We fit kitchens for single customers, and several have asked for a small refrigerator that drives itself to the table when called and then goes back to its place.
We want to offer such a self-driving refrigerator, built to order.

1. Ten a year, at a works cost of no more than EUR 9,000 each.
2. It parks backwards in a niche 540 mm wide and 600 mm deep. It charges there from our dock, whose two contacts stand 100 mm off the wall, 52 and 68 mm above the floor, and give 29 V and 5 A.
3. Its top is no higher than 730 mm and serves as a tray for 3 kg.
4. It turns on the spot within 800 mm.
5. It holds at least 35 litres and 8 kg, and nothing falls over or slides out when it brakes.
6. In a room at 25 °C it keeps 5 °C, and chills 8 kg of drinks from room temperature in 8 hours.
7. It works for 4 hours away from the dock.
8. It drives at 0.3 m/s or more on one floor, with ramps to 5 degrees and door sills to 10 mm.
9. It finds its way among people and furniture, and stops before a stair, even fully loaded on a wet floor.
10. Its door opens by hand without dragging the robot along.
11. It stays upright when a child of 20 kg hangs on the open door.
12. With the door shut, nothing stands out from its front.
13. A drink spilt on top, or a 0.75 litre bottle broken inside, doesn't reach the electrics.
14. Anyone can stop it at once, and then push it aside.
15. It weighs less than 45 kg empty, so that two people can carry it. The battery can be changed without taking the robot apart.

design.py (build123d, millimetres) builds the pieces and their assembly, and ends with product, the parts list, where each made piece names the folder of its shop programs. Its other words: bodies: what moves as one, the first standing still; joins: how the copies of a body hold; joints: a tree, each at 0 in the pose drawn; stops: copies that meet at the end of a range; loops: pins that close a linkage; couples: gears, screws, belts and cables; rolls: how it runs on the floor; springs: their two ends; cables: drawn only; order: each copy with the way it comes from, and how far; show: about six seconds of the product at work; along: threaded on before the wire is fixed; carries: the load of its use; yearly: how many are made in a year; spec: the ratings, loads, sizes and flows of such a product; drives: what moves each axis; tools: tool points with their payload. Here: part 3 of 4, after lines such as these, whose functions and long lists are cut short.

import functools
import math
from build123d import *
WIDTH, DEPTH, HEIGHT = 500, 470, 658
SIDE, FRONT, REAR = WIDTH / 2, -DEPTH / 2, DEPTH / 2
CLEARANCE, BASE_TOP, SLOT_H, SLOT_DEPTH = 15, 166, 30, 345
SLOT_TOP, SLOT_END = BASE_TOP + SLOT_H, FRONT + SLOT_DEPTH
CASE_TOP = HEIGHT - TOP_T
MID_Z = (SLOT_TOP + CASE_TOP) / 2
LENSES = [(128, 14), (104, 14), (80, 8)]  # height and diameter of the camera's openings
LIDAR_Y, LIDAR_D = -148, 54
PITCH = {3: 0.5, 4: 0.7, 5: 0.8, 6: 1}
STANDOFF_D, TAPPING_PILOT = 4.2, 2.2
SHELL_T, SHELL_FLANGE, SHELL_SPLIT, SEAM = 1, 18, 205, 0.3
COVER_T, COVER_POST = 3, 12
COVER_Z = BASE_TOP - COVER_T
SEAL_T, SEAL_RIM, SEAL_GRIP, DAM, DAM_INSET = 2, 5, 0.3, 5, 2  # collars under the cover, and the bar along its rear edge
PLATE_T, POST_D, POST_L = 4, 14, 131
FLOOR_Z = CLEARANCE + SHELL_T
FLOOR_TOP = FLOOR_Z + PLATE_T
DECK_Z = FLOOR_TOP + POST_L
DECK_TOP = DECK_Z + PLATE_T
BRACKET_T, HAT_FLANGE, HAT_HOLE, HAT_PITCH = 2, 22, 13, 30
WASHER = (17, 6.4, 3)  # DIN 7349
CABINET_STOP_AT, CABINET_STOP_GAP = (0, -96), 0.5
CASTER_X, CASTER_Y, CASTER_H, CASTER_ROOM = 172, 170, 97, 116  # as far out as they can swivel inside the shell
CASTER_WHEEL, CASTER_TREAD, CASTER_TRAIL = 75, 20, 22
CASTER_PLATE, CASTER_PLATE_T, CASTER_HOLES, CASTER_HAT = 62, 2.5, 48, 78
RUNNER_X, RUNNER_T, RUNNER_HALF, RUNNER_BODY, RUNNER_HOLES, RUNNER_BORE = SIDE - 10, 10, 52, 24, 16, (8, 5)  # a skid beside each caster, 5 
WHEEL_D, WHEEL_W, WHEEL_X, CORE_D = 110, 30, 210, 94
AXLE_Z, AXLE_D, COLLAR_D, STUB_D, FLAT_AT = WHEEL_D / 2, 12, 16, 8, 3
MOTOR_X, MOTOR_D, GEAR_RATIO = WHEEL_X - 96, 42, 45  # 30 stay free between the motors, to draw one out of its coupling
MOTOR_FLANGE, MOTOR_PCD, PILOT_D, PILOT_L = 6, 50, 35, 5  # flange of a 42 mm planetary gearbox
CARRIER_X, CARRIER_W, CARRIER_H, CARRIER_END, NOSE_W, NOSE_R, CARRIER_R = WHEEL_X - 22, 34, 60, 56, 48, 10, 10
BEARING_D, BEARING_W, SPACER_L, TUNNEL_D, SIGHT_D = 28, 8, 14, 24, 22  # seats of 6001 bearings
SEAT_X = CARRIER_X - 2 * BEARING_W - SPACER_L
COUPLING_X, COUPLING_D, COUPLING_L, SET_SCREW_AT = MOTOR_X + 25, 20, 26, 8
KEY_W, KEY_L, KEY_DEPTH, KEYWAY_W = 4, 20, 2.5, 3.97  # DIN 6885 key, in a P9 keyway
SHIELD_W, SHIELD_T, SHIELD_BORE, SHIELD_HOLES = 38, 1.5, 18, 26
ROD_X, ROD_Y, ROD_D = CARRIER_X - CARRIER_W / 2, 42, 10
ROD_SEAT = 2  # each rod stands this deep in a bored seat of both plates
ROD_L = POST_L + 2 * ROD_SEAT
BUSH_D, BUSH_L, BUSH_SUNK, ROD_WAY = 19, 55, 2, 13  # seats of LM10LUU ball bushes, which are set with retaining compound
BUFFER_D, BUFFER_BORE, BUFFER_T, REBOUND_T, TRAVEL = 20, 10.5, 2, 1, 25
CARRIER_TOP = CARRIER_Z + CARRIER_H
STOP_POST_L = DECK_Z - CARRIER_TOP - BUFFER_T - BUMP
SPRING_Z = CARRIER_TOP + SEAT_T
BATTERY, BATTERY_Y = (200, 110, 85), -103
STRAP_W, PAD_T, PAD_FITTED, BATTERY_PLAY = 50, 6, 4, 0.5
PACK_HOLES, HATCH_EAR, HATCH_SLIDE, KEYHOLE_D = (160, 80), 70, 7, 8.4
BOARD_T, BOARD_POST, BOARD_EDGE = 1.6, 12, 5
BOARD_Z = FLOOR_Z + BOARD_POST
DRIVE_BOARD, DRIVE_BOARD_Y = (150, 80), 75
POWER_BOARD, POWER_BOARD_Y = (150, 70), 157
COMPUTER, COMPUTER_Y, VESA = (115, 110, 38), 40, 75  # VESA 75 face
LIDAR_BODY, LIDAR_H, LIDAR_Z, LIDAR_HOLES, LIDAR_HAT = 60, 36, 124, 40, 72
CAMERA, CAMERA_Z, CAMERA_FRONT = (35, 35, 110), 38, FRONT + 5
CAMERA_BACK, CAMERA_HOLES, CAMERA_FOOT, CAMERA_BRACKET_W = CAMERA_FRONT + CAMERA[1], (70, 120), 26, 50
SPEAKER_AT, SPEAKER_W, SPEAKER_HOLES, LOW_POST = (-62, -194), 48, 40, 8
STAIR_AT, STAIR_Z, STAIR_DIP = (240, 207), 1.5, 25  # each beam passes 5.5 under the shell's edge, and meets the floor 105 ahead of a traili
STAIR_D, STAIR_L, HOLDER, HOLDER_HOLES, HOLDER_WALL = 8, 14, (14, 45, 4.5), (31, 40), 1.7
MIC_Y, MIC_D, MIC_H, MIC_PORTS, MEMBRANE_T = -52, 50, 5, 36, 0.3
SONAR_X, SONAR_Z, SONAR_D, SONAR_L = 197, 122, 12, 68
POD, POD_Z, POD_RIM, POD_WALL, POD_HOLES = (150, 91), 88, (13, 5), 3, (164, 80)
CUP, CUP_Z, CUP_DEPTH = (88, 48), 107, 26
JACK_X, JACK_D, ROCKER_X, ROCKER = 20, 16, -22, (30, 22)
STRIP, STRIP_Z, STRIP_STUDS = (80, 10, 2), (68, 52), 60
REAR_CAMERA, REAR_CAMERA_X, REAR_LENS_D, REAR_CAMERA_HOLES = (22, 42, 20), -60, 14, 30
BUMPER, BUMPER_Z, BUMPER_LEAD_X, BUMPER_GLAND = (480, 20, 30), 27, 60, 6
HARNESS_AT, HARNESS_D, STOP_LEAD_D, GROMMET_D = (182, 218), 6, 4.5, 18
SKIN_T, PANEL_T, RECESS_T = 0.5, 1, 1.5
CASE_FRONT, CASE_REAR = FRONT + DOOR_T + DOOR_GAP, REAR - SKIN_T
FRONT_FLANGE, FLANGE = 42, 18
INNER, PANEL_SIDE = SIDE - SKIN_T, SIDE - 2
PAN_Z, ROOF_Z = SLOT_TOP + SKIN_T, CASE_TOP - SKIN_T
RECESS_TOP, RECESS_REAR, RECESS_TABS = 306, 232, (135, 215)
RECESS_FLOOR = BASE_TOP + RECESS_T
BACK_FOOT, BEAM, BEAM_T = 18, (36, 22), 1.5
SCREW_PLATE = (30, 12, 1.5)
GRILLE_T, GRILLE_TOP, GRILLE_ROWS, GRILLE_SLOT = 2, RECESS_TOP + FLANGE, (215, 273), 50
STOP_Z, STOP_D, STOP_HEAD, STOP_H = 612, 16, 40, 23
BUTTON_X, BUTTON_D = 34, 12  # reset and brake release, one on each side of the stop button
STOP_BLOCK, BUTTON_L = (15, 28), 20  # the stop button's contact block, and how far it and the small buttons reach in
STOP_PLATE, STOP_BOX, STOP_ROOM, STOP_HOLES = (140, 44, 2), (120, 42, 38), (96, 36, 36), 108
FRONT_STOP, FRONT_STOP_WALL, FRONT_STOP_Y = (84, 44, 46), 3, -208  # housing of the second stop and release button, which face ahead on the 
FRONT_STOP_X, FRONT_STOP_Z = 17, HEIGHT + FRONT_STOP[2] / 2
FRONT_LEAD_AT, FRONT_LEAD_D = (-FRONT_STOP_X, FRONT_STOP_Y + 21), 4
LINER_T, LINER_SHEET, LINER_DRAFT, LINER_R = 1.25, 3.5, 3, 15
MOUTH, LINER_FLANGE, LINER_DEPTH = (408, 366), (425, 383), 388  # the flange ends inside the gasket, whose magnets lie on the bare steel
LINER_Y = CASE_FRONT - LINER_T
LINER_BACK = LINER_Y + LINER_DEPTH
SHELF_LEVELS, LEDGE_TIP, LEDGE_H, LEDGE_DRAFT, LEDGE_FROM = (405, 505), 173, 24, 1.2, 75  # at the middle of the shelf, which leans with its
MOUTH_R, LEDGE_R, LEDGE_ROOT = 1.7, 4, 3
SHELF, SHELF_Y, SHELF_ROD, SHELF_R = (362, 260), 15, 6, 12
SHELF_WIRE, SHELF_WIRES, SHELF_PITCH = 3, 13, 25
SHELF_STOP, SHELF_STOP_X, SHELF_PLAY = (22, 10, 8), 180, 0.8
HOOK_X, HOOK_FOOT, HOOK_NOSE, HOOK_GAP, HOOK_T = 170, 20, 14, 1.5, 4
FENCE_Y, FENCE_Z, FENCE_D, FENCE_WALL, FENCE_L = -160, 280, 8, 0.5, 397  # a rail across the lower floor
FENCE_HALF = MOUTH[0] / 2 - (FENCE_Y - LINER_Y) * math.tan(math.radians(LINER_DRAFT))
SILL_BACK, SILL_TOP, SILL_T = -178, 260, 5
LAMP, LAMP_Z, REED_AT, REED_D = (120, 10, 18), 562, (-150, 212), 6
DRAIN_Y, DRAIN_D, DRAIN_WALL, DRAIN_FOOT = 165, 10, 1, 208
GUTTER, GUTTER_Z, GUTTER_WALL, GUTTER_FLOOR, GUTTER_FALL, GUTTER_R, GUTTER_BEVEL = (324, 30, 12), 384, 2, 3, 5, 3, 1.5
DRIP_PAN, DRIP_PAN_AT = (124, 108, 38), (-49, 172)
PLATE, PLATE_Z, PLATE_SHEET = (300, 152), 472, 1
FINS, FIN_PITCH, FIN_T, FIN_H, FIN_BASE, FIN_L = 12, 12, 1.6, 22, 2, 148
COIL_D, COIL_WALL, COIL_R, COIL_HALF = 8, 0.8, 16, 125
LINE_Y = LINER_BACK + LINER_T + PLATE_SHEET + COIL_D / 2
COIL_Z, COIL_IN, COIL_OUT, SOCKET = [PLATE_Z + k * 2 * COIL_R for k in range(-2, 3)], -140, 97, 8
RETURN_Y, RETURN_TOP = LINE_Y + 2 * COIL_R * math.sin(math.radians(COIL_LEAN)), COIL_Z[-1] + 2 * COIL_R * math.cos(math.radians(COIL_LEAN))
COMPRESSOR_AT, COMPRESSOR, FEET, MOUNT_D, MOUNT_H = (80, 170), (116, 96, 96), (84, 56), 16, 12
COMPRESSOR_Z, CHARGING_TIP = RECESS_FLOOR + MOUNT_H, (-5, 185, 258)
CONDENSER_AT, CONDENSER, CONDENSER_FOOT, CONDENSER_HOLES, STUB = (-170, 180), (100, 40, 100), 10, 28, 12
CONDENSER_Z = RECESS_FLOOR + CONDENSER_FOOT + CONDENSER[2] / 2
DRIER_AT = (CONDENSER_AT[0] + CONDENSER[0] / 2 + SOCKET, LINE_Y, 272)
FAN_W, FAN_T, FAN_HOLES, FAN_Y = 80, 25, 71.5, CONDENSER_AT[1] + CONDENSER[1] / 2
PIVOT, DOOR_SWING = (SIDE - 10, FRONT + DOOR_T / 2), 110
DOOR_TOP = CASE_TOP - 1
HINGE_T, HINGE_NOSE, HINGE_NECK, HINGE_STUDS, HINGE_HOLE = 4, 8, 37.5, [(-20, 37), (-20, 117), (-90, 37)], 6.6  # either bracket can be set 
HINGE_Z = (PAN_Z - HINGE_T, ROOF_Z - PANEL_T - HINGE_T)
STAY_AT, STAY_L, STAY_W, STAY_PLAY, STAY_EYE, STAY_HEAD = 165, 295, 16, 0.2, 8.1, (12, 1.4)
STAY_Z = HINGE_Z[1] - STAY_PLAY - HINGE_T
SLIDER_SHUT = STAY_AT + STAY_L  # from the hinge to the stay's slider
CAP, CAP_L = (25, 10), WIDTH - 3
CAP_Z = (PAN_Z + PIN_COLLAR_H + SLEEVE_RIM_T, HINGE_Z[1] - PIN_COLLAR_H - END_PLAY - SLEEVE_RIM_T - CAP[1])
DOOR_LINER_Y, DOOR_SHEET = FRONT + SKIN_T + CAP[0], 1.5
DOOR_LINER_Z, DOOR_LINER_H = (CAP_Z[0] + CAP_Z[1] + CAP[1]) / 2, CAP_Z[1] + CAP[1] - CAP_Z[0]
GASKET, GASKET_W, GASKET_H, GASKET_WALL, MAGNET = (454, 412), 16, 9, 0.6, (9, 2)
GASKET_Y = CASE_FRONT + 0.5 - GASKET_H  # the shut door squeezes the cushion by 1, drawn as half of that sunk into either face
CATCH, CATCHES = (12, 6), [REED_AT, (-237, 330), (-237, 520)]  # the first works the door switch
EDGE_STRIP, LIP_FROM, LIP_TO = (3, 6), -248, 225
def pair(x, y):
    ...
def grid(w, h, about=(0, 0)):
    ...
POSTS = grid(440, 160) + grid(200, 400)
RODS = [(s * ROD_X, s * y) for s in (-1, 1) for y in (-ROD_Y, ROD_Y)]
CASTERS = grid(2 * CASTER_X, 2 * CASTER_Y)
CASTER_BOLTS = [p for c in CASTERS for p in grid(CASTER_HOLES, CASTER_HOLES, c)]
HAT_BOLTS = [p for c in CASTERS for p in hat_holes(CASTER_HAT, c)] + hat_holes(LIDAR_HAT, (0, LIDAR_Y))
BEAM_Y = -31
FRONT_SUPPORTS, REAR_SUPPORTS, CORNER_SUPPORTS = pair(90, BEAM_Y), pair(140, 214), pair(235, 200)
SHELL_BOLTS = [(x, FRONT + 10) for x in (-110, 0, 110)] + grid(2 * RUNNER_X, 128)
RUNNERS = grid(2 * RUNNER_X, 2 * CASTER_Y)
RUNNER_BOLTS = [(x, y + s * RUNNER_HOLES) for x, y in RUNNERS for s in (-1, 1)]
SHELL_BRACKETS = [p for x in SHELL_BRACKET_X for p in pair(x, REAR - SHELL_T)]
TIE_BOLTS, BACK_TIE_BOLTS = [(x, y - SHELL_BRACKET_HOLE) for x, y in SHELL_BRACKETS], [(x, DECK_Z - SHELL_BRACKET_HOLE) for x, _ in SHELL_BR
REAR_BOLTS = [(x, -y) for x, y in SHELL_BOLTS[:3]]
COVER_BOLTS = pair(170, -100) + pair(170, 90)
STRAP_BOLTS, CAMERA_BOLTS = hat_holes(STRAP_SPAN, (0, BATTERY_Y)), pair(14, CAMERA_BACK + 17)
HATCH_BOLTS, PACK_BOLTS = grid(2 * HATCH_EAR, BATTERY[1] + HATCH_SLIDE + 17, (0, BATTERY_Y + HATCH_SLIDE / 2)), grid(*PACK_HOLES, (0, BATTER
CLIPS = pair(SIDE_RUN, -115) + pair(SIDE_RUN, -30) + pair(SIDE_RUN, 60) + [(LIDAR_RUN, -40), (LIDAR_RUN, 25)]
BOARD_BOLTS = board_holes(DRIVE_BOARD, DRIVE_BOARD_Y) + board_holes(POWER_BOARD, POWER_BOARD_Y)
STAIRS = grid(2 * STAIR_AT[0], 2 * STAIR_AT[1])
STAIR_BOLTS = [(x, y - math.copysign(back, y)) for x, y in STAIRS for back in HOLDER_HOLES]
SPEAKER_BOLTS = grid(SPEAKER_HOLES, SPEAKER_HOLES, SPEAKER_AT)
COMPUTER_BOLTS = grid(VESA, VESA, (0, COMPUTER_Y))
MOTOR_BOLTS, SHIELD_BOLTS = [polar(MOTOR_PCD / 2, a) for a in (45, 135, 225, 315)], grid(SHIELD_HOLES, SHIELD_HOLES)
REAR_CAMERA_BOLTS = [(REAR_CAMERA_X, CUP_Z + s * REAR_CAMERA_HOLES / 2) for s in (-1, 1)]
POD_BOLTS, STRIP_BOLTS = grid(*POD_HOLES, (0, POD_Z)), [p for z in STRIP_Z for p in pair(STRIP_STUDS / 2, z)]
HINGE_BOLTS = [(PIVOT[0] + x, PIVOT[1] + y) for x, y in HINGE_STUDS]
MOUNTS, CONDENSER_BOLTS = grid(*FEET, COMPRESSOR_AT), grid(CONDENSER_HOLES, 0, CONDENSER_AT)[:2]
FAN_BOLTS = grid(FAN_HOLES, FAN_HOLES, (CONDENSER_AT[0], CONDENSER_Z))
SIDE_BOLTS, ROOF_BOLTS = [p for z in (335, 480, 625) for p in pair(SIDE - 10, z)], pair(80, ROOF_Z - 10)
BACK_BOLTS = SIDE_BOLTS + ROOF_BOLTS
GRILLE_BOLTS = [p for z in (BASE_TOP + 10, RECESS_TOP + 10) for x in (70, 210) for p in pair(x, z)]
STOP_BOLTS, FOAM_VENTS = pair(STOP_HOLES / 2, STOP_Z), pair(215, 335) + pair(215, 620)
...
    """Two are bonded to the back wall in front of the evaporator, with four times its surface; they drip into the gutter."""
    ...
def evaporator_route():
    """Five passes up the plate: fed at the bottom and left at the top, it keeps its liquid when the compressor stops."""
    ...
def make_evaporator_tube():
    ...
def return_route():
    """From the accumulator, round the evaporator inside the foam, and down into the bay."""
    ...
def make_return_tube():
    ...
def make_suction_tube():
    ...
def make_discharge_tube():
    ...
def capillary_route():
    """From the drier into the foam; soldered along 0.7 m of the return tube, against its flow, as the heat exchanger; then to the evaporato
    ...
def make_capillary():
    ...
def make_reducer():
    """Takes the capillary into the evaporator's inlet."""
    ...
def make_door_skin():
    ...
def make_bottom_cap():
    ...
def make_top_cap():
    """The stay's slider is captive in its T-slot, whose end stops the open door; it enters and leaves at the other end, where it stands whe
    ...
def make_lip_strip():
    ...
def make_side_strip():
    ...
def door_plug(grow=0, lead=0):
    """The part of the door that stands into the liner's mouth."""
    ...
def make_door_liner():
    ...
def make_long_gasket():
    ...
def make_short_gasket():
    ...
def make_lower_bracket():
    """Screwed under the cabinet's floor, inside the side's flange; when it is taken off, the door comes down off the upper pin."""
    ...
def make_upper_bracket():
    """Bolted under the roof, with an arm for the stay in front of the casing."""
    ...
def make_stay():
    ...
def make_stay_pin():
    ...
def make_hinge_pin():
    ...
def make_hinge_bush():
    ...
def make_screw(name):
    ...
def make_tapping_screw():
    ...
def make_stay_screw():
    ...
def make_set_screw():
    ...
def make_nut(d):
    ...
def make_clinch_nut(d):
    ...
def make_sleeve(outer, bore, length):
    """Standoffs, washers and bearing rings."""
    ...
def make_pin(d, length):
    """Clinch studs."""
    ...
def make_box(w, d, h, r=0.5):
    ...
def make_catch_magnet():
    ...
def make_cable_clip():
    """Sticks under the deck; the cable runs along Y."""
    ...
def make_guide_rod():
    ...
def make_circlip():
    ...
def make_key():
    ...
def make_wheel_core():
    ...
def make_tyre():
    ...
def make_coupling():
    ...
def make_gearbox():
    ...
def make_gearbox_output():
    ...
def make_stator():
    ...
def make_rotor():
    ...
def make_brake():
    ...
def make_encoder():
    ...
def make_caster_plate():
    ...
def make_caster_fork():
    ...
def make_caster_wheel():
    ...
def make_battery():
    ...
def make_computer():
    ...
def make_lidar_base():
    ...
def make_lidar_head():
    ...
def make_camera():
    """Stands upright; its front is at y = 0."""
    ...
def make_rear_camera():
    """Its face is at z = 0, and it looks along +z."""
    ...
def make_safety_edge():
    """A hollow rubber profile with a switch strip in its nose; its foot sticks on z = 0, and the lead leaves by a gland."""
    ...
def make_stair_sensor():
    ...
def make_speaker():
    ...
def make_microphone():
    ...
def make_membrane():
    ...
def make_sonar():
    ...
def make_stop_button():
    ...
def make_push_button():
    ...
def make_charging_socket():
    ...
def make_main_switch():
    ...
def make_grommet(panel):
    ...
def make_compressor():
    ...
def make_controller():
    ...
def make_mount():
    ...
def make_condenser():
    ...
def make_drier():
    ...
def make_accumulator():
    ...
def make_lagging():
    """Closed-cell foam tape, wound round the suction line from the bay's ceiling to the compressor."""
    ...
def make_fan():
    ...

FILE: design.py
def make_lamp():
    with BuildPart() as lamp:
        slab(LAMP[0], LAMP[2], 6, 0, LAMP[1])
        fillet(lamp.faces().sort_by(Axis.Z)[-1].edges(), 4)
    return lamp.part


LINER_PLACE = Location(Plane((0, LINER_Y, MID_Z), x_dir=(-1, 0, 0), z_dir=(0, 1, 0)))
DOOR_LINER_PLACE = Location(Plane((0, DOOR_LINER_Y, MID_Z), x_dir=(-1, 0, 0), z_dir=(0, 1, 0)))
PROBE_AT, PROBE, REED_L, REED_COLLAR, BOND = (70, PLATE_Z + 3 * COIL_R), (24, 6, 5), 20, 12, 0.15


def make_door_switch():
    r, collar = REED_D / 2, REED_COLLAR / 2
    with BuildPart() as switch:
        turn((0, 0), (r - 0.3, 0), (r, 0.3), (r, PANEL_T), (collar, PANEL_T), (collar, 3), (r, 3), (r, REED_L), (0, REED_L))
    return switch.part


def make_cabinet_foam():
    """Rigid polyurethane, poured between casing and liner."""
    # It fills the ledges and flows round tubes, leads, nuts and both channels, where pockets are drawn
    y0, y1, z0, z1 = CASE_FRONT + PANEL_T, CASE_REAR - PANEL_T, PAN_Z + PANEL_T, ROOF_Z - PANEL_T
    with BuildPart() as foam:
        block(-INNER, INNER, y0, y1, z0, z1)
        chamfer(foam.edges(), 2)
        block(-SIDE, SIDE, SLOT_END - 2 * PANEL_T, REAR, BASE_TOP, RECESS_TOP + SKIN_T, CUT)
        add(liner_room(LINER_T + BOND).moved(LINER_PLACE), mode=CUT)
        wide, narrow = (MOUTH[0] / 2 + 2.5 - depth * math.tan(math.radians(LINER_DRAFT)) for depth in (0, LINER_DEPTH))
        for level in SHELF_LEVELS:
            prism(pair(wide, LINER_Y) + pair(narrow, LINER_BACK + 2.5)[::-1], level - 2 * LEDGE_H, level + LEDGE_H / 2, mode=CUT)
        slab(MOUTH[0] + 8, MOUTH[1] + 8, LINER_R, -3 * MOUTH_R, 0, [(0, MID_Z)], across_y(CASE_FRONT), CUT)
        block(-PLATE[0] / 2, PLATE[0] / 2, LINER_BACK, LINE_Y + COIL_D / 2, PLATE_Z - PLATE[1] / 2, PLATE_Z + PLATE[1] / 2, CUT)
        slab(*STOP_BOX[:2], 6, 0, STOP_BOX[2], [(0, STOP_Z)], across_y(CASE_REAR), CUT)
        holes([(0, DRAIN_Y)], DRAIN_D, RECESS_TOP, GUTTER_Z)
        block(-SIDE, SIDE, BEAM_Y - BEAM[0] / 2, BEAM_Y + BEAM[0] / 2, z0, z0 + BEAM[1], CUT)
        block(-BEAM[0] / 2, BEAM[0] / 2, y0, BEAM_Y, z0, z0 + BEAM[1], CUT)
        holes(BACK_BOLTS + GRILLE_BOLTS[4:], 3, 0, 11, across_y(REAR))
        length, w, t = SCREW_PLATE
        slab(w, length, 1, 0, SKIN_T + t, SIDE_BOLTS, across_y(CASE_REAR), CUT)
        slab(length, w, 1, 0, t, GRILLE_BOLTS[4:], across_y(CASE_REAR), CUT)
        holes([REED_AT], REED_COLLAR, -REED_L, 0, across_y(CASE_FRONT))
        for low, high in ((z0, z0 + 6), (z1 - 14, z1)):
            block(PIVOT[0] - 41, INNER, y0, HINGE_BOLTS[1][1] + 10, low, high, CUT)
            block(HINGE_BOLTS[2][0] - 10, INNER, y0, HINGE_BOLTS[2][1] + 12, low, high, CUT)
        for s in (-1, 1):
            block(*sorted((s * SIDE, s * (INNER - 2 * RECESS_T))), *RECESS_TABS, RECESS_TOP, RECESS_TOP + FLANGE, CUT)
        accumulator = [return_route()[0], evaporator_route()[-1]]
        for route, room in [(accumulator, 10), *[(route, 8) for route in (evaporator_route()[-4:], return_route(), capillary_route(), *foamed_leads())]]:
            for a, b in zip(route, route[1:]):
                low, high = [min(u, v) - room for u, v in zip(a, b)], [max(u, v) + room for u, v in zip(a, b)]
                block(low[0], high[0], low[1], high[1], low[2], high[2], CUT)
    return foam.part


def foamed_leads():
    """Ways of the leads that are laid before foaming: probe, lamp, door switch, stop panel, front buttons."""
    x, y, wall, over, out = WIRE_SLOT_X, LEAD_Y, SLOT_END - 22, RECESS_TOP + 12, RECESS_TOP - 14
    clear = PAN_Z + BEAM[1] + 8
    probe = [(PROBE_AT[0] + PROBE[0] / 2, LINE_Y - 1.5, PROBE_AT[1]), (x + 8, y, PROBE_AT[1]), (x + 8, y, out)]
    lamp = [(LAMP_HOLE_X, LINER_BACK, LAMP_HOLE_Z), (LAMP_HOLE_X, y, LAMP_HOLE_Z), (LAMP_HOLE_X, y, over + 18), (x - 4, y, over + 18), (x - 4, y, out)]
    door = [(REED_AT[0], CASE_FRONT + REED_L, REED_AT[1]), (REED_AT[0], BEAM_Y - 60, REED_AT[1]), (REED_AT[0], BEAM_Y - 40, clear), (REED_AT[0], wall, clear),
            (REED_AT[0], wall, over), (x - 8, wall, over), (x - 8, y, over), (x - 8, y, out)]
    stop = [(0, y, STOP_Z - STOP_ROOM[1] / 2), (0, y, over + 26), (x + 2, y, over + 26), (x + 2, y, out - 4)]
    front = [(*FRONT_LEAD_AT, FRONT_STOP_Z - STOP_BLOCK[0] / 2), (*FRONT_LEAD_AT, ROOF_Z - 18), (0, y, ROOF_Z - 5.5), (0, y, STOP_Z + STOP_BLOCK[0] / 2)]
    return probe, lamp, door, stop, front


def make_door_foam():
    # Poured into the open door, and shaped by the liner that is laid on while it rises
    with BuildPart() as foam:
        block(-CAP_L / 2, CAP_L / 2, FRONT + SKIN_T, DOOR_LINER_Y, CAP_Z[0] + CAP[1], CAP_Z[1])
        add(door_plug().moved(DOOR_LINER_PLACE))
    return foam.part


# ======== Assembly

UP, DOWN, LEFT, RIGHT, AHEAD, BEHIND = (0, 0, 1), (0, 0, -1), (-1, 0, 0), (1, 0, 0), (0, -1, 0), (0, 1, 0)
MODULES = [Rot(0, 0, 180), Rot(0, 0, 0)]  # the left drive module is the right one, half a turn round


def at(x, y, z, way=UP):
    """A place whose z axis points along way; if that is level, its y axis points up."""
    return Location(Plane((x, y, z), x_dir=RIGHT if way[2] else (-way[1], way[0], 0), z_dir=way))


def over(places, z, way=UP):
    return [at(x, y, z, way) for x, y in places]


def upright(places, y, way=BEHIND):
    return [at(x, y, z, way) for x, z in places]


def on_axle(*xs, places=((0, 0),), way=RIGHT):
    return [m * at(x, y, AXLE_Z + z, way) for m in MODULES for x in xs for y, z in places]


def each(places, piece):
    return [place * piece for place in places]


def round_door(half, angles, z=0):
    return [at(0, GASKET_Y, MID_Z, BEHIND) * Rot(0, 0, a) * Pos(0, half - GASKET_W / 2, z) for a in angles]


BEARING_AT = (SEAT_X, CARRIER_X - BEARING_W)
LEDGE_PLACES = [Pos(0, SHELF_Y, level) * Rot(LEDGE_DRAFT, 0, 0) for level in SHELF_LEVELS]
SHELF_PLACE = LEDGE_PLACES[0] * Pos(0, 0, SHELF_ROD / 2)
SHELF_END = (SHELF[1] + SHELF_ROD) / 2 + SHELF_PLAY
HINGE_FACES = [at(*PIVOT, PAN_Z), at(*PIVOT, HINGE_Z[1], DOWN)]
HOLDER_PLACES = [Pos(x, y, FLOOR_TOP) * Rot(0, 0, 180 * (y > 0)) for x, y in STAIRS]
POD_FACE, STOP_FACE, HINGE_WASHER = REAR + POD_WALL, REAR + STOP_PLATE[2], (10, 5.3, 1)

STAY_PIVOT, SLIDER_AT = (PIVOT[0] - STAY_AT, PIVOT[1]), (PIVOT[0] - SLIDER_SHUT, PIVOT[1])
LIPS = [((LIP_FROM + LIP_TO) / 2, FRONT + SKIN_T + EDGE_STRIP[0] / 2, z) for z in (SLOT_TOP + EDGE_STRIP[1] / 2, DOOR_TOP - EDGE_STRIP[1] / 2)]
CAP_FACES = [(CAP_Z[0], UP), (CAP_Z[1] + CAP[1], DOWN)]
MAGNET_Z, CUP_Y, DOOR_FACE = GASKET_H - GASKET_WALL - MAGNET[1], POD_FACE - CUP_DEPTH, DOOR_LINER_Y + DOOR_SHEET

if __name__ == "__main__":
    assembly = Compound(children=[
        Pos(0, 0, FLOOR_Z) * make_floor_plate(),  # Floor plate-1
        Pos(0, 0, DECK_Z) * make_deck_plate(),  # Deck plate-1
        *each(over(POSTS, FLOOR_TOP), make_deck_post()),  # Deck post
        *each(over(pair(ROD_X, 0), DECK_Z - STOP_POST_L), make_stop_post()),  # Stop post
        *each(over(POSTS, FLOOR_Z, DOWN) + over(POSTS + pair(ROD_X, 0), DECK_TOP) + [at(*CABINET_STOP_AT, DECK_Z, DOWN)], make_screw("ISO7380 M6x16")),  # Post screw
        Pos(0, 0, 0) * make_base_shell(),  # Base shell-1
        Rot(0, 0, 180) * make_rear_shell(),  # Rear shell-1
        *each(over(SHELL_BOLTS + REAR_BOLTS + RUNNER_BOLTS + HATCH_BOLTS, FLOOR_TOP) + over(STRAP_BOLTS + CAMERA_BOLTS, FLOOR_Z, DOWN), make_clinch_nut(4)),  # Floor nut
        *each(over(SHELL_BOLTS + REAR_BOLTS, CLEARANCE, DOWN) + upright(BACK_TIE_BOLTS, REAR), make_screw("ISO7380 M4x8")),  # Shell screw
        *each(over(SHELL_BRACKETS, DECK_Z), make_shell_bracket()),  # Shell bracket
        *each(over(TIE_BOLTS, DECK_Z - BRACKET_T, DOWN) + upright(BACK_TIE_BOLTS, REAR - SHELL_T - BRACKET_T, AHEAD), make_clinch_nut(4)),  # Tie nut
        *each(over(TIE_BOLTS, DECK_TOP), make_screw("ISO7380 M4x10")),  # Tie screw
        *each([Pos(x, y, CLEARANCE) * Rot(0, 0, 180 * (x < 0)) for x, y in RUNNERS], make_runner()),  # Runner
        *each(over(RUNNER_BOLTS, CLEARANCE - RUNNER_T + RUNNER_BORE[1], DOWN), make_screw("ISO7380 M4x12")),  # Runner screw
        *each(upright([(0, z) for z, d in LENSES[:2]], FRONT + SHELL_T, AHEAD), make_large_window()),  # Large window
        at(0, FRONT + SHELL_T, LENSES[2][0], AHEAD) * make_small_window(),  # Small window-1
        Pos(0, 0, COVER_Z) * make_base_cover(),  # Base cover-1
        Pos(0, SLOT_END - SEAM - DAM / 2, BASE_TOP) * make_cover_dam(),  # Cover dam-1
        Pos(0, LIDAR_Y, COVER_Z - SEAL_T) * make_lidar_seal(),  # Lidar seal-1
        *each(over(FRONT_SUPPORTS + [CABINET_STOP_AT], COVER_Z - SEAL_T), make_support_seal()),  # Support seal
        Pos(0, MIC_Y, BASE_TOP) * make_membrane(),  # Sound membrane-1
        *each(over(COVER_BOLTS, DECK_Z), make_sleeve(STANDOFF_D, 3, COVER_POST)),  # Cover standoff
        *each(over(COVER_BOLTS, BASE_TOP), make_screw("ISO10642 M3x8")),  # Cover screw

        *each(over(CASTERS, CASTER_H), make_caster_bracket()),  # Caster bracket
        *each(over(CASTERS, 0), make_caster_plate()),  # Caster plate
        *each(over(CASTERS, 0), make_caster_fork()),  # Caster fork
        *each([at(x, y + CASTER_TRAIL, CASTER_WHEEL / 2, RIGHT) for x, y in CASTERS], make_caster_wheel()),  # Caster wheel
        *each(over(CASTER_BOLTS, CASTER_H + BRACKET_T), make_clinch_nut(5)),  # Caster nut
        *each(over(CASTER_BOLTS, CASTER_H - CASTER_PLATE_T, DOWN), make_screw("ISO7380 M5x10")),  # Caster screw
        *each(over(HAT_BOLTS, DECK_TOP), make_clinch_nut(5)),  # Deck nut
        *each(over(HAT_BOLTS, DECK_Z - BRACKET_T, DOWN), make_screw("ISO7380 M5x10")),  # Bracket screw

        *each([m * Pos(ROD_X, 0, AXLE_Z) for m in MODULES], make_carrier()),  # Carrier
        *each(over(RODS, CARRIER_TOP - BUSH_SUNK - BUSH_L), make_sleeve(BUSH_D - 0.02, ROD_D + 0.02, BUSH_L)),  # Ball bush
        *each(over(RODS, FLOOR_TOP - ROD_SEAT), make_guide_rod()),  # Guide rod
        *each(over(RODS, FLOOR_Z, DOWN) + over(RODS, DECK_TOP), make_screw("ISO7380 M5x12")),  # Rod screw
        *each(over(RODS, CARRIER_TOP), make_spring_seat()),  # Spring seat
        *each(over(RODS, SPRING_Z), make_spring()),  # Spring
        *each(over(pair(ROD_X, 0), CARRIER_TOP), make_buffer()),  # Buffer
        *each(over(RODS, FLOOR_TOP), make_rebound_washer()),  # Rebound washer
        *each(on_axle(0), make_axle()),  # Axle
        *each(on_axle(*BEARING_AT), make_sleeve(17.1, AXLE_D, BEARING_W)),  # Bearing inner ring
        *each(on_axle(*BEARING_AT), make_sleeve(BEARING_D, 17.7, BEARING_W)),  # Bearing outer ring
        *each(on_axle(SEAT_X + BEARING_W), make_inner_spacer()),  # Inner spacer
        *each(on_axle(SEAT_X + BEARING_W), make_outer_spacer()),  # Outer spacer
        *each(on_axle(SEAT_X - 1), make_circlip()),  # Circlip
        *each(on_axle(CARRIER_X), make_hub_shield()),  # Hub shield
        *each(on_axle(CARRIER_X + SHIELD_T, places=SHIELD_BOLTS), make_screw("ISO7380 M3x8")),  # Shield screw
        *each(on_axle(WHEEL_X, places=[(0, AXLE_D / 2 - KEY_DEPTH)]), make_key()),  # Key
        *each(on_axle(WHEEL_X), make_wheel_core()),  # Wheel core
        *each(on_axle(WHEEL_X), make_tyre()),  # Tyre
        *each(on_axle(WHEEL_X + WHEEL_W / 2), make_sleeve(20, 5.3, 1.5)),  # Wheel washer
        *each(on_axle(WHEEL_X + WHEEL_W / 2 + 1.5), make_screw("ISO7380 M5x12")),  # Wheel screw
        *each(on_axle(COUPLING_X), make_coupling()),  # Coupling
        *each(on_axle(COUPLING_X - SET_SCREW_AT, COUPLING_X + SET_SCREW_AT, places=[(0, FLAT_AT + 6)], way=UP), make_set_screw()),  # Set screw
        *each(on_axle(MOTOR_X), make_gearbox()),  # Gearbox
        *each(on_axle(MOTOR_X), make_gearbox_output()),  # Gearbox output
        *each(on_axle(MOTOR_X), make_stator()),  # Motor stator
        *each(on_axle(MOTOR_X), make_rotor()),  # Motor rotor
        *each(on_axle(MOTOR_X), make_brake()),  # Brake
        *each(on_axle(MOTOR_X), make_encoder()),  # Encoder
        *each(on_axle(MOTOR_X - MOTOR_FLANGE, places=MOTOR_BOLTS, way=LEFT), make_screw("ISO4762 M3x12")),  # Motor screw

        Pos(0, BATTERY_Y, FLOOR_Z) * make_battery(),  # Battery-1
        Pos(0, BATTERY_Y, FLOOR_Z - BRACKET_T) * make_battery_hatch(),  # Battery hatch-1
        *each(over(HATCH_BOLTS, FLOOR_Z - BRACKET_T, DOWN), make_screw("ISO7380 M4x10")),  # Hatch screw
        *each(over(PACK_BOLTS, FLOOR_Z - BRACKET_T, DOWN), make_screw("ISO7380 M4x8")),  # Pack screw
        Pos(0, BATTERY_Y, FLOOR_Z + BATTERY[2] + PAD_FITTED - PAD_T) * make_battery_pad(),  # Battery pad-1
        at(0, BATTERY_Y, FLOOR_TOP + STRAP_H, DOWN) * make_battery_strap(),  # Battery strap-1
        *each(over(STRAP_BOLTS, FLOOR_TOP + BRACKET_T), make_screw("ISO7380 M4x8")),  # Strap screw
        Pos(0, DRIVE_BOARD_Y, BOARD_Z) * make_drive_board(),  # Drive board-1
        Pos(0, POWER_BOARD_Y, BOARD_Z) * make_power_board(),  # Power board-1
        *each(over(BOARD_BOLTS, FLOOR_Z), make_sleeve(STANDOFF_D, 3, BOARD_POST)),  # Board standoff
        *each(over(BOARD_BOLTS, BOARD_Z + BOARD_T), make_screw("ISO7380 M3x8")),  # Board screw
        Pos(0, COMPUTER_Y, DECK_Z) * make_computer(),  # Computer-1
        *each(over(COMPUTER_BOLTS, DECK_TOP), make_screw("ISO7380 M4x10")),  # Computer screw
        Pos(0, LIDAR_Y, LIDAR_Z - BRACKET_T) * make_lidar_bracket(),  # Lidar bracket-1
        Pos(0, LIDAR_Y, LIDAR_Z) * make_lidar_base(),  # Lidar base-1
        Pos(0, LIDAR_Y, LIDAR_Z) * make_lidar_head(),  # Lidar head-1
        *each(over(grid(LIDAR_HOLES, LIDAR_HOLES, (0, LIDAR_Y)), LIDAR_Z - BRACKET_T, DOWN), make_screw("ISO7380 M3x8")),  # Lidar screw
        Pos(0, CAMERA_BACK, FLOOR_TOP) * make_camera_bracket(),  # Camera bracket-1
        Pos(0, CAMERA_FRONT, CAMERA_Z) * make_camera(),  # Depth camera-1
        *each(upright([(0, z) for z in CAMERA_HOLES], CAMERA_BACK + BRACKET_T), make_screw("ISO7380 M3x8")),  # Camera screw
        *each(over(CAMERA_BOLTS, FLOOR_TOP + BRACKET_T), make_screw("ISO7380 M4x8")),  # Foot screw
        *each(HOLDER_PLACES, make_stair_holder()),  # Stair holder
        *each([place * Pos(0, *stair_beam(0)) * Rot(90 + STAIR_DIP, 0, 0) for place in HOLDER_PLACES], make_stair_sensor()),  # Stair sensor
        Pos(*SPEAKER_AT, FLOOR_Z + LOW_POST) * make_speaker(),  # Speaker-1
        *each(over(SPEAKER_BOLTS, FLOOR_Z), make_sleeve(STANDOFF_D, 3, LOW_POST)),  # Sensor standoff
        *each(over(SPEAKER_BOLTS, FLOOR_Z + LOW_POST + BOARD_T) + over(STAIR_BOLTS, FLOOR_TOP + HOLDER[2]), make_screw("ISO7380 M3x8")),  # Sensor screw
        Pos(0, MIC_Y, DECK_TOP) * make_microphone_pad(),  # Microphone pad-1
        Pos(0, MIC_Y, DECK_TOP + BUFFER_T) * make_microphone(),  # Microphone-1
        *each(upright(pair(SONAR_X, SONAR_Z), REAR), make_sonar()),  # Sonar
        *each(upright(pair(SONAR_X, SONAR_Z), REAR - SHELL_T, AHEAD), make_nut(SONAR_D)),  # Sonar nut
        at(0, POD_FACE, POD_Z, BEHIND) * make_rear_pod(),  # Rear pod-1
        *each(upright(POD_BOLTS, REAR - SHELL_T, AHEAD), make_clinch_nut(3)),  # Shell nut
        *each(upright(POD_BOLTS + REAR_CAMERA_BOLTS, POD_FACE), make_screw("ISO7380 M3x8")),  # Pod screw
        at(REAR_CAMERA_X, REAR, CUP_Z, BEHIND) * make_rear_camera(),  # Rear camera-1
        at(0, REAR, BUMPER_Z, BEHIND) * make_safety_edge(),  # Safety edge-1
        *each(upright([(0, z) for z in STRIP_Z], POD_FACE), make_charge_strip()),  # Charge strip
        *each(upright(STRIP_BOLTS, POD_FACE + STRIP[2], AHEAD), make_pin(3, 12)),  # Strip stud
        *each(upright(STRIP_BOLTS, REAR, AHEAD), make_nut(3)),  # Pod nut
        at(JACK_X, CUP_Y, CUP_Z, BEHIND) * make_charging_socket(),  # Charging socket-1
        at(JACK_X, CUP_Y - POD_WALL, CUP_Z, AHEAD) * make_nut(JACK_D),  # Socket nut-1
        at(ROCKER_X, CUP_Y, CUP_Z, BEHIND) * make_main_switch(),  # Main switch-1
        *each(over(CLIPS, DECK_Z), make_cable_clip()),  # Cable clip
        Pos(*HARNESS_AT, DECK_Z) * make_grommet(PLATE_T),  # Deck grommet-1
        *each(over(FRONT_SUPPORTS, DECK_TOP), make_front_support()),  # Front support
        *each(over(REAR_SUPPORTS + CORNER_SUPPORTS, DECK_TOP), make_rear_support()),  # Rear support
        Pos(*CABINET_STOP_AT, DECK_TOP) * make_cabinet_stop(),  # Cabinet stop-1
        *each(over(FRONT_SUPPORTS + REAR_SUPPORTS, DECK_Z, DOWN), make_sleeve(*WASHER)),  # Support washer
        *each(over(FRONT_SUPPORTS, DECK_Z - WASHER[2], DOWN), make_screw("ISO4762 M6x55")),  # Front support screw
        *each(over(REAR_SUPPORTS, DECK_Z - WASHER[2], DOWN), make_screw("ISO4762 M6x25")),  # Rear support screw

        Pos(0, 0, 0) * make_left_side(),  # Left side-1
        Pos(0, 0, 0) * make_right_side(),  # Right side-1
        Pos(0, 0, 0) * make_cabinet_floor(),  # Cabinet floor-1
        Pos(0, BEAM_Y, PAN_Z + PANEL_T) * make_cross_member(),  # Cross member-1
        Pos(0, 0, PAN_Z + PANEL_T) * Rot(0, 0, 90) * make_front_member(),  # Front member-1
        Pos(0, 0, 0) * make_roof(),  # Roof-1
        Pos(0, 0, 0) * make_recess(),  # Recess-1
        *each(over(FRONT_SUPPORTS, PAN_Z + PANEL_T + BEAM_T) + over(REAR_SUPPORTS, RECESS_FLOOR), make_clinch_nut(6)),  # Cabinet nut
        Pos(*HARNESS_AT, BASE_TOP) * make_grommet(RECESS_T),  # Recess grommet-1
        Pos(0, 0, 0) * make_back_panel(),  # Back panel-1
        *each([p * Rot(0, 0, 90) for p in upright(SIDE_BOLTS, CASE_REAR - SKIN_T, AHEAD)] + upright(GRILLE_BOLTS[4:], CASE_REAR, AHEAD), make_screw_plate()),  # Screw plate
        at(0, REAR, 0, BEHIND) * make_grille(),  # Grille-1
        *each(upright(BACK_BOLTS, REAR) + upright(GRILLE_BOLTS, REAR + GRILLE_T) + upright(STOP_BOLTS, STOP_FACE), make_tapping_screw()),  # Panel screw
        at(0, CASE_REAR, STOP_Z, BEHIND) * make_stop_box(),  # Stop box-1
        at(0, REAR, STOP_Z, BEHIND) * make_stop_plate(),  # Stop plate-1
        at(0, STOP_FACE, STOP_Z, BEHIND) * make_stop_button(),  # Stop button-1
        at(0, REAR, STOP_Z, AHEAD) * make_nut(STOP_D),  # Stop button nut-1
        at(-BUTTON_X, STOP_FACE, STOP_Z, BEHIND) * make_push_button(),  # Reset button-1
        at(BUTTON_X, STOP_FACE, STOP_Z, BEHIND) * make_push_button(),  # Release button-1
        *each(upright(pair(BUTTON_X, STOP_Z), REAR, AHEAD), make_nut(BUTTON_D)),  # Button nut
        Pos(0, 0, CASE_TOP) * make_serving_top(),  # Serving top-1
        Pos(0, FRONT_STOP_Y, HEIGHT) * make_front_stop_housing(),  # Front stop housing-1
        at(-FRONT_STOP_X, FRONT_STOP_Y, FRONT_STOP_Z, AHEAD) * make_stop_button(),  # Front stop button-1
        at(FRONT_STOP_X, FRONT_STOP_Y, FRONT_STOP_Z, AHEAD) * make_push_button(),  # Front release button-1
        at(-FRONT_STOP_X, FRONT_STOP_Y + FRONT_STOP_WALL, FRONT_STOP_Z, BEHIND) * make_nut(STOP_D),  # Front stop nut-1
        at(FRONT_STOP_X, FRONT_STOP_Y + FRONT_STOP_WALL, FRONT_STOP_Z, BEHIND) * make_nut(BUTTON_D),  # Front release nut-1
        *each(over([(x, 15) for x in (-140, 0, 140)], ROOF_Z), make_box(19, 400, SKIN_T)),  # Top tape
        LINER_PLACE * make_liner(),  # Liner-1
        Pos(0, 0, 0) * make_cabinet_foam(),  # Cabinet foam-1
        SHELF_PLACE * make_shelf_frame(),  # Shelf frame-1
        *each([SHELF_PLACE * at((k - SHELF_WIRES // 2) * SHELF_PITCH, 0, (SHELF_ROD + SHELF_WIRE) / 2, BEHIND) for k in range(SHELF_WIRES)], make_shelf_wire()),  # Shelf wire
        SHELF_PLACE * Pos(0, -SHELF[1] / 2, SHELF_ROD / 2) * make_bottle_rail(),  # Bottle rail-1
        *each([ledge * Pos(x, y) for ledge in LEDGE_PLACES for x, y in pair(SHELF_STOP_X, -SHELF_END - SHELF_STOP[1] / 2)], make_shelf_stop()),  # Shelf stop
        *each([ledge * Pos(x, y) for ledge in LEDGE_PLACES for x, y in pair(HOOK_X, SHELF_END)], make_shelf_hook()),  # Shelf hook
        at(0, FENCE_Y, FENCE_Z, RIGHT) * make_floor_rail(),  # Floor rail-1
        *each([Pos(x, y, FENCE_Z) * Rot(0, 0, LINER_DRAFT if x > 0 else 180 - LINER_DRAFT) for x, y in pair(FENCE_HALF, FENCE_Y)], make_rail_holder()),  # Rail holder
        at(0, SILL_BACK, 0, AHEAD) * make_sill(),  # Sill-1
        at(0, LINER_BACK, LAMP_Z, AHEAD) * make_lamp(),  # Lamp-1
        at(REED_AT[0], CASE_FRONT, REED_AT[1], BEHIND) * make_door_switch(),  # Door switch-1
        Pos(0, DRAIN_Y, GUTTER_Z) * make_gutter(),  # Gutter-1
        Pos(0, DRAIN_Y, DRAIN_FOOT) * make_drain_tube(),  # Drain tube-1
        Pos(*DRIP_PAN_AT, RECESS_FLOOR) * make_drip_pan(),  # Drip pan-1

        at(0, LINER_BACK + LINER_T, PLATE_Z, BEHIND) * make_evaporator_plate(),  # Evaporator plate-1
        *each(over(pair(FINS * FIN_PITCH / 2, LINER_BACK), PLATE_Z), make_cold_fins()),  # Cold fins
        Pos(0, 0, 0) * make_evaporator_tube(),  # Evaporator tube-1
        at(COIL_OUT + SOCKET, RETURN_Y, RETURN_TOP, LEFT) * make_accumulator(),  # Accumulator-1
        Pos(0, 0, 0) * make_return_tube(),  # Return tube-1
        at(PROBE_AT[0], LINE_Y - COIL_D / 2, PROBE_AT[1], BEHIND) * make_box(*PROBE, 2),  # Probe-1
        Pos(0, 0, 0) * make_compressor(),  # Compressor-1
        Pos(0, 0, 0) * make_controller(),  # Compressor controller-1
        *each(over(MOUNTS, RECESS_FLOOR), make_mount()),  # Rubber mount
        *each(over(MOUNTS, BASE_TOP, DOWN), make_screw("ISO7380 M5x8")),  # Mount screw
        Pos(0, 0, 0) * make_condenser(),  # Condenser-1
        *each(over(CONDENSER_BOLTS, BASE_TOP, DOWN), make_screw("ISO7380 M4x8")),  # Condenser screw
        at(CONDENSER_AT[0], FAN_Y, CONDENSER_Z, BEHIND) * make_fan(),  # Fan-1
        *each(upright(FAN_BOLTS, FAN_Y + FAN_T), make_screw("ISO4762 M4x30")),  # Fan screw
        Pos(0, 0, 0) * make_discharge_tube(),  # Discharge tube-1
        Pos(0, 0, 0) * make_suction_tube(),  # Suction tube-1
        Pos(0, 0, 0) * make_lagging(),  # Lagging-1
        at(*DRIER_AT, RIGHT) * make_drier(),  # Drier-1
        Pos(0, 0, 0) * make_capillary(),  # Capillary-1
        at(COIL_IN, LINE_Y, COIL_Z[0], RIGHT) * make_reducer(),  # Reducer-1

        Pos(*PIVOT, HINGE_Z[0]) * make_lower_bracket(),  # Lower bracket-1
        Pos(*PIVOT, HINGE_Z[1]) * make_upper_bracket(),  # Upper bracket-1
        Pos(*STAY_PIVOT, STAY_Z) * make_stay(),  # Stay-1
        Pos(*SLIDER_AT, STAY_Z) * make_stay_pin(),  # Stay pin-1
        Pos(*STAY_PIVOT, HINGE_Z[1] + HINGE_T) * make_stay_screw(),  # Stay screw-1
        *each(over(HINGE_BOLTS, HINGE_Z[0], DOWN) + over(HINGE_BOLTS, HINGE_Z[1], DOWN), make_sleeve(*HINGE_WASHER)),  # Hinge washer
        *each(over(HINGE_BOLTS, PAN_Z + PANEL_T), make_clinch_nut(5)),  # Bracket nut
        *each(over(HINGE_BOLTS, HINGE_Z[0] - HINGE_WASHER[2], DOWN), make_screw("ISO7380 M5x10")),  # Hinge screw
        *each(over(HINGE_BOLTS, ROOF_Z, DOWN), make_pin(5, 12)),  # Hinge stud
        *each(over(HINGE_BOLTS, HINGE_Z[1] - HINGE_WASHER[2], DOWN), make_nut(5)),  # Hinge nut
        *each(HINGE_FACES, make_hinge_pin()),  # Hinge pin
        Pos(0, 0, 0) * make_door_skin(),  # Door skin-1
        Pos(0, FRONT + SKIN_T + CAP[0] / 2, CAP_Z[0] + CAP[1] / 2) * make_bottom_cap(),  # Bottom cap-1
        Pos(0, FRONT + SKIN_T + CAP[0] / 2, CAP_Z[1] + CAP[1] / 2) * make_top_cap(),  # Top cap-1
        *each([Pos(*place) for place in LIPS], make_lip_strip()),  # Lip strip
        Location(Plane((EDGE_STRIP[0] / 2 - INNER, DOOR_FACE + EDGE_STRIP[1] / 2, DOOR_LINER_Z), x_dir=UP, z_dir=BEHIND)) * make_side_strip(),  # Side strip-1

        *each([at(*PIVOT, z, way) for z, way in CAP_FACES], make_hinge_bush()),  # Hinge bush
        *each(upright(CATCHES, DOOR_FACE), make_catch_magnet()),  # Catch magnet
        DOOR_LINER_PLACE * make_door_liner(),  # Door liner-1
        Pos(0, 0, 0) * make_door_foam(),  # Door foam-1
        *each(round_door(GASKET[1] / 2, (0, 180)), make_long_gasket()),  # Long gasket
        *each(round_door(GASKET[0] / 2, (90, 270)), make_short_gasket()),  # Short gasket
        *each(round_door(GASKET[1] / 2, (0, 180), MAGNET_Z), make_box(GASKET[0] - 2 * GASKET_W, *MAGNET, 0.1)),  # Long magnet
        *each(round_door(GASKET[0] / 2, (90, 270), MAGNET_Z), make_box(GASKET[1] - 2 * GASKET_W, *MAGNET, 0.1)),  # Short magnet
    ])


# ======== Product

def n(name, *numbers):
    """Names of copies."""
    return [f"{name}-{k}" for k in numbers or [1]]


def span(name, first, last):
    return n(name, *range(first, last + 1))


def share(name, k, count):
    """The k-th lot, from 1, of a piece that comes count at a time."""
    return span(name, (k - 1) * count + 1, k * count)


def made(name, material, finish, folder=None):
    return name, {"folder": folder or name.lower().replace(" ", "_"), "material": material, "finish": finish}


def bought(name, what, finish=None, grams=None, threads=(), **more):
    entry = {"bought": what, "finish": finish, "grams": grams, "threads": list(threads), **more}
    return name, {key: value for key, value in entry.items() if value}


def thread(d, start, end, male=False, pitch=None):
    return {"male": male, "d": d, "pitch": pitch or PITCH[d], "from": list(start), "to": list(end)}


def put(copies, way=None, travel=30):
    return {"put": copies, "from": list(way), "travel": travel} if way else {"put": copies}


def lead_in(copies, *moves):
    return {"put": copies, "path": [list(m) for m in moves]}


def group(name, *steps):
    return {"group": name, "steps": list(steps)}


def joined(kind, copies, to):
    return [[copy, to, kind] for copy in copies]


WHITE, ALU, SHEET_ALU, STEEL, STAINLESS = "#f2f2f0 paint", "aluminium 6061-T6", "aluminium 5052-H32", "steel DC01", "stainless steel 304"
GEARMOTOR = "brushless motor 24 V 50 W 3000 rpm with planetary gearbox 42 mm 45:1, spring brake 24 V 5 W 0.04 N m and encoder 32 lines"
CASTER, WHEEL = "swivel castor 75 x 20, polyurethane, 40 kg, plate 62 x 62", "drive wheel 110 x 30, polyurethane tread, bore 12 with keyway"
LIDAR = "splash-proof 2D lidar with its scan motor, 12 V 4 W, 10 m, 10 turns a second"
COOLER = "hermetic compressor R600a 24 V 45 W with controller, thermostat and thermal cut-out"

PIECES = dict([
    made("Floor plate", ALU, "aluminium"), made("Deck plate", ALU, "aluminium"), made("Deck post", ALU, "aluminium"), made("Stop post", ALU, "aluminium"),
    made("Base shell", STEEL, WHITE), made("Rear shell", STEEL, WHITE), made("Base cover", "ABS", "#f2f2f0 plastic"),
    made("Shell bracket", SHEET_ALU, "aluminium"), made("Runner", "acetal (POM)", "black plastic"), made("Cover dam", "ABS", "#f2f2f0 plastic"),
    made("Lidar seal", "rubber EPDM", "black rubber"), made("Support seal", "rubber EPDM", "black rubber"),
    made("Large window", "acrylic", "black plastic"), made("Small window", "acrylic", "black plastic"),
    made("Caster bracket", SHEET_ALU, "aluminium"), made("Lidar bracket", SHEET_ALU, "aluminium"), made("Camera bracket", SHEET_ALU, "aluminium"),
    made("Carrier", ALU, "aluminium"), made("Axle", "stainless steel 303", "stainless steel"), made("Inner spacer", "stainless steel 303", "stainless steel"),
    made("Outer spacer", ALU, "aluminium"), made("Hub shield", STAINLESS, "stainless steel"), made("Spring", "spring steel", "zinc steel"),
    made("Spring seat", ALU, "aluminium"), made("Stair holder", "PA12", "dark grey plastic"),
    made("Buffer", "rubber NR", "black rubber"), made("Rebound washer", "rubber NR", "black rubber"), made("Microphone pad", "rubber NR", "black rubber"),
    made("Battery hatch", SHEET_ALU, "aluminium"), made("Battery strap", SHEET_ALU, "aluminium"), made("Battery pad", "foam", "dark grey foam"),
    made("Drive board", "FR4", "green"), made("Power board", "FR4", "green"), made("Rear pod", "PA12", "dark grey plastic"), made("Charge strip", "brass C260", "nickel"),
    made("Front support", ALU, "aluminium"), made("Rear support", ALU, "aluminium"), made("Cabinet stop", ALU, "aluminium"),
    made("Left side", STEEL, WHITE), made("Right side", STEEL, WHITE), made("Cabinet floor", STEEL, WHITE), made("Roof", STEEL, WHITE), made("Recess", STEEL, WHITE),
    made("Cross member", STEEL, WHITE), made("Front member", STEEL, WHITE), made("Back panel", STEEL, WHITE), made("Screw plate", STEEL, WHITE),
    made("Grille", SHEET_ALU, WHITE), made("Serving top", "acrylic", "#f2f2f0 plastic"), made("Liner", "HIPS", "white plastic"),
    made("Shelf frame", STAINLESS, "stainless steel"), made("Shelf wire", STAINLESS, "stainless steel"), made("Bottle rail", STAINLESS, "stainless steel"),
    made("Shelf stop", "ABS", "white plastic"), made("Shelf hook", "PA12", "white plastic"),
    made("Floor rail", STAINLESS, "stainless steel"), made("Rail holder", "PA12", "white plastic"), made("Sill", "ABS", "white plastic"),
    made("Front stop housing", "PA12", "white plastic"), made("Stop box", "PA12", "white plastic"), made("Stop plate", SHEET_ALU, "#f2c200 paint"),
    made("Gutter", "ABS", "white plastic"), made("Drain tube", STAINLESS, "stainless steel"), made("Drip pan", "PA12", "white plastic"),
    made("Evaporator plate", "aluminium 1050-H14", "aluminium"), made("Cold fins", "aluminium 6063-T6", "anodised aluminium"),
    made("Evaporator tube", "copper", "copper"), made("Return tube", "copper", "copper"), made("Discharge tube", "copper", "copper"),
    made("Suction tube", "copper", "copper"), made("Capillary", "copper", "copper"), made("Reducer", "brass C360", "brass"),
    made("Lower bracket", STAINLESS, "stainless steel"), made("Upper bracket", STAINLESS, "stainless steel"),
    made("Stay", STAINLESS, "stainless steel"), made("Stay pin", "phosphor bronze", "bronze"),
    made("Hinge pin", "stainless steel 303", "stainless steel"), made("Hinge bush", "acetal (POM)", "white plastic"),
    made("Door skin", STEEL, WHITE), made("Bottom cap", "aluminium 6063-T6", "aluminium"), made("Top cap", "aluminium 6063-T6", "aluminium"),
    made("Lip strip", "aluminium 6063-T6", "aluminium"), made("Side strip", "aluminium 6063-T6", "aluminium"), made("Door liner", "HIPS", "white plastic"),
    made("Long gasket", "rubber EPDM", "light grey rubber"), made("Short gasket", "rubber EPDM", "light grey rubber"),

    *[bought(name, size) for size, names in {
        "ISO7380 M6x16": ["Post screw"], "ISO7380 M5x12": ["Rod screw", "Wheel screw"], "ISO7380 M5x10": ["Caster screw", "Bracket screw", "Hinge screw"],
        "ISO7380 M5x8": ["Mount screw"], "ISO7380 M4x12": ["Runner screw"], "ISO7380 M4x10": ["Computer screw", "Hatch screw", "Tie screw"],
        "ISO7380 M4x8": ["Shell screw", "Strap screw", "Pack screw", "Foot screw", "Condenser screw"],
        "ISO7380 M3x8": ["Shield screw", "Board screw", "Lidar screw", "Camera screw", "Sensor screw", "Pod screw"], "ISO10642 M3x8": ["Cover screw"],
        "ISO4762 M3x12": ["Motor screw"], "ISO4762 M4x30": ["Fan screw"], "ISO4762 M6x55": ["Front support screw"], "ISO4762 M6x25": ["Rear support screw"],
        "ISO4026 M4x6": ["Set screw"], "TAPPING 2.9x9.5": ["Panel screw"], "MAGNET 12x6": ["Catch magnet"], "ISO7089 M5": ["Hinge washer"],
        "CLINCH M3": ["Shell nut"], "CLINCH M4": ["Floor nut", "Tie nut"], "CLINCH M5": ["Caster nut", "Deck nut", "Bracket nut"], "CLINCH M6": ["Cabinet nut"],
        "STANDOFF M3x12": ["Cover standoff", "Board standoff"], "STANDOFF M3x8": ["Sensor standoff"],
        "STUD M3x12": ["Strip stud"], "STUD M5x12": ["Hinge stud"],
        "ISO10511 M3": ["Pod nut"], "ISO4032 M5": ["Hinge nut"], "ISO4035 M12x1": ["Sonar nut", "Button nut", "Front release nut"], "ISO4035 M16x1": ["Stop button nut", "Socket nut", "Front stop nut"],
        "BEARING 6001": ["Bearing inner ring", "Bearing outer ring"]}.items() for name in names],
    bought("Caster plate", CASTER, "zinc steel", 85), bought("Caster fork", CASTER, "zinc steel", 95), bought("Caster wheel", CASTER, "dark grey plastic", 85),
    bought("Wheel core", WHEEL, "aluminium", 195), bought("Tyre", WHEEL, "dark grey rubber", 90, material="TPU"),
    bought("Ball bush", "linear ball bush LM10LUU 10 x 19 x 55", "steel", 62),
    bought("Guide rod", "hardened and ground shaft 10 h6 x 135, chamfered and tapped M5 at both ends", "chrome", 78,
           [thread(5, (0, 0, 0), (0, 0, END_THREAD)), thread(5, (0, 0, ROD_L), (0, 0, ROD_L - END_THREAD))], material="hardened shaft steel"),
    bought("Circlip", "circlip DIN 471 12 x 1", "blackened steel", 0.5, material="spring steel", flexible=True),
    bought("Key", "parallel key DIN 6885 A 4 x 4 x 20", "steel", 2.4, material="steel C45"),
    bought("Wheel washer", "washer 5.3 x 20 x 1.5", "zinc steel", 3.4, material="mild steel S235"),
    bought("Support washer", "washer DIN 7349 6.4 x 17 x 3", "zinc steel", 4.6, material="steel C45"),
    bought("Stay screw", "low-head shoulder screw 8 x 4.2, M5 x 4, brass", "brass", 3.5,
           [thread(5, (0, 0, -HINGE_T - STAY_PLAY), (0, 0, -2 * HINGE_T - STAY_PLAY), True)], material="brass C360"),
    bought("Coupling", "Oldham coupling 20 x 26, stainless hubs and bronze disc, bores 8, 5 N m", "stainless steel", 50,
           [thread(4, (0, COUPLING_D / 2, z), (0, STUB_D / 2, z)) for z in (-SET_SCREW_AT, SET_SCREW_AT)]),
    bought("Gearbox", GEARMOTOR, "aluminium", 230), bought("Gearbox output", GEARMOTOR, "steel", 70), bought("Motor stator", GEARMOTOR, "black paint", 150),
    bought("Motor rotor", GEARMOTOR, "steel", 75), bought("Brake", GEARMOTOR, "blackened steel", 100), bought("Encoder", GEARMOTOR, "black plastic", 15),
    bought("Battery", "LiFePO4 battery pack 25.6 V 15 Ah with protection board (BMS 20 A), thermistor and fuse", "#2060c0 plastic", 3000,
           [thread(4, (x, y, 0), (x, y, 8)) for x, y in grid(*PACK_HOLES)]),
    bought("Computer", "fanless computer 12 V 15 W with WLAN, VESA 75", "dark grey paint", 520, [thread(4, (x, y, 0), (x, y, -8)) for x, y in grid(VESA, VESA)]),
    bought("Lidar base", LIDAR, "black plastic", 130, [thread(3, (x, y, 0), (x, y, 8)) for x, y in grid(LIDAR_HOLES, LIDAR_HOLES)]),
    bought("Lidar head", LIDAR, "black plastic", 50),
    bought("Depth camera", "depth camera with projector, colour and infrared lens, USB 5 V 4 W", "black plastic", 130,
           [thread(3, (0, CAMERA[1], z - CAMERA_Z), (0, CAMERA[1] - 8, z - CAMERA_Z)) for z in CAMERA_HOLES]),
    bought("Rear camera", "time-of-flight depth camera, field 100 degrees, USB 5 V 1.5 W", "black plastic", 25,
           [thread(3, (0, z - CUP_Z, 0), (0, z - CUP_Z, -8)) for _, z in REAR_CAMERA_BOLTS]),
    bought("Safety edge", "self-adhesive switching edge 20 x 30 x 480 with 8k2 end resistor, 24 V, overtravel 15", "black rubber", 150, material="rubber EPDM"),
    bought("Sound membrane", "self-adhesive acoustic vent 50 x 0.3 of water-repellent polyester, splash-proof", "white plastic", 0.3, material="PET"),
    bought("Stair sensor", "infrared distance sensor 8 x 15, beam 6 degrees, 5 V, 10 ms", "black plastic", 3), bought("Speaker", "USB speaker module 5 V 3 W", "black plastic", 45),
    bought("Microphone", "USB microphone array 5 V", "#1d5c38 plastic", 12),
    bought("Sonar", "ultrasonic sensor M12 x 1, 70 long, 10 to 30 V", "black plastic", 25, [thread(SONAR_D, (0, 0, 0), (0, 0, -SONAR_L), True, 1)]),
    *[bought(name, "emergency stop button 16 mm, head 40, latching, 1 NC, 24 V 3 A, IP65", "#c0281e plastic", 26, [thread(STOP_D, (0, 0, 0), (0, 0, -14), True, 1)])
      for name in ("Stop button", "Front stop button")],
    *[bought(name, "push button 12 mm, 1 NO, 24 V 2 A, IP65", colour, 6, [thread(BUTTON_D, (0, 0, 0), (0, 0, -12), True, 1)])
      for name, colour in (("Reset button", "#2060c0 plastic"), ("Release button", "black plastic"), ("Front release button", "black plastic"))],
    bought("Charging socket", "keyed panel socket GX16, 2 poles, 7 A", "nickel", 12, [thread(JACK_D, (0, 0, 0), (0, 0, -14), True, 1)]),
    bought("Main switch", "snap-in rocker switch 24 V DC 20 A", "black plastic", 12, material="PA6"),
    bought("Deck grommet", "slit cable grommet 18 x 4, bore 11", "black rubber", 2, material="rubber EPDM"),
    bought("Recess grommet", "slit cable grommet 18 x 1.5, bore 11", "black rubber", 1.5, material="rubber EPDM"),
    bought("Cable clip", "self-adhesive cable clip 14 x 14", "black plastic", 0.6, material="PA6"),
    bought("Top tape", "double-sided acrylic foam tape 19 x 0.5", "white plastic", 3, material="foam"),
    bought("Cabinet foam", "two-part polyurethane resin, poured in place, rising rigid at 36 kg/m3", "#e6d9a8 plastic", 1500, material="polyurethane resin"),
    bought("Door foam", "two-part polyurethane resin, poured into the door, rising rigid at 36 kg/m3", "#e6d9a8 plastic", 300, material="polyurethane resin"),
    bought("Lamp", "LED lamp module 24 V 1 W", "clear", 15), bought("Door switch", "reed switch 6 x 20, 24 V 0.5 A", "white plastic", 2),
    bought("Probe", "NTC thermistor probe 10 k", "black plastic", 2),
    bought("Compressor", COOLER, "black paint", 2100, [thread(5, (x, y, COMPRESSOR_Z), (x, y, COMPRESSOR_Z + 8)) for x, y in MOUNTS]),
    bought("Compressor controller", COOLER, "dark grey plastic", 130),
    bought("Rubber mount", "anti-vibration mount 16 x 12, M5 stud and M5 bush", "black rubber", 7,
           [thread(5, (0, 0, 0), (0, 0, 8)), thread(5, (0, 0, MOUNT_H), (0, 0, MOUNT_H + 6), True)]),
    bought("Condenser", "finned condenser 100 x 100 x 40, copper tube", "aluminium", 300,
           [thread(4, (x, y, RECESS_FLOOR), (x, y, RECESS_FLOOR + 9)) for x, y in CONDENSER_BOLTS]
           + [thread(4, (x, FAN_Y, z), (x, FAN_Y - 8, z)) for x, z in FAN_BOLTS], material="copper"),
    bought("Fan", "fan 80 x 25, 24 V 2 W", "black plastic", 75), bought("Drier", "filter drier 14 x 46, copper", "copper", 15, material="copper"),
    bought("Accumulator", "suction accumulator 19 x 90, copper, sockets 8", "copper", 28, material="copper"),
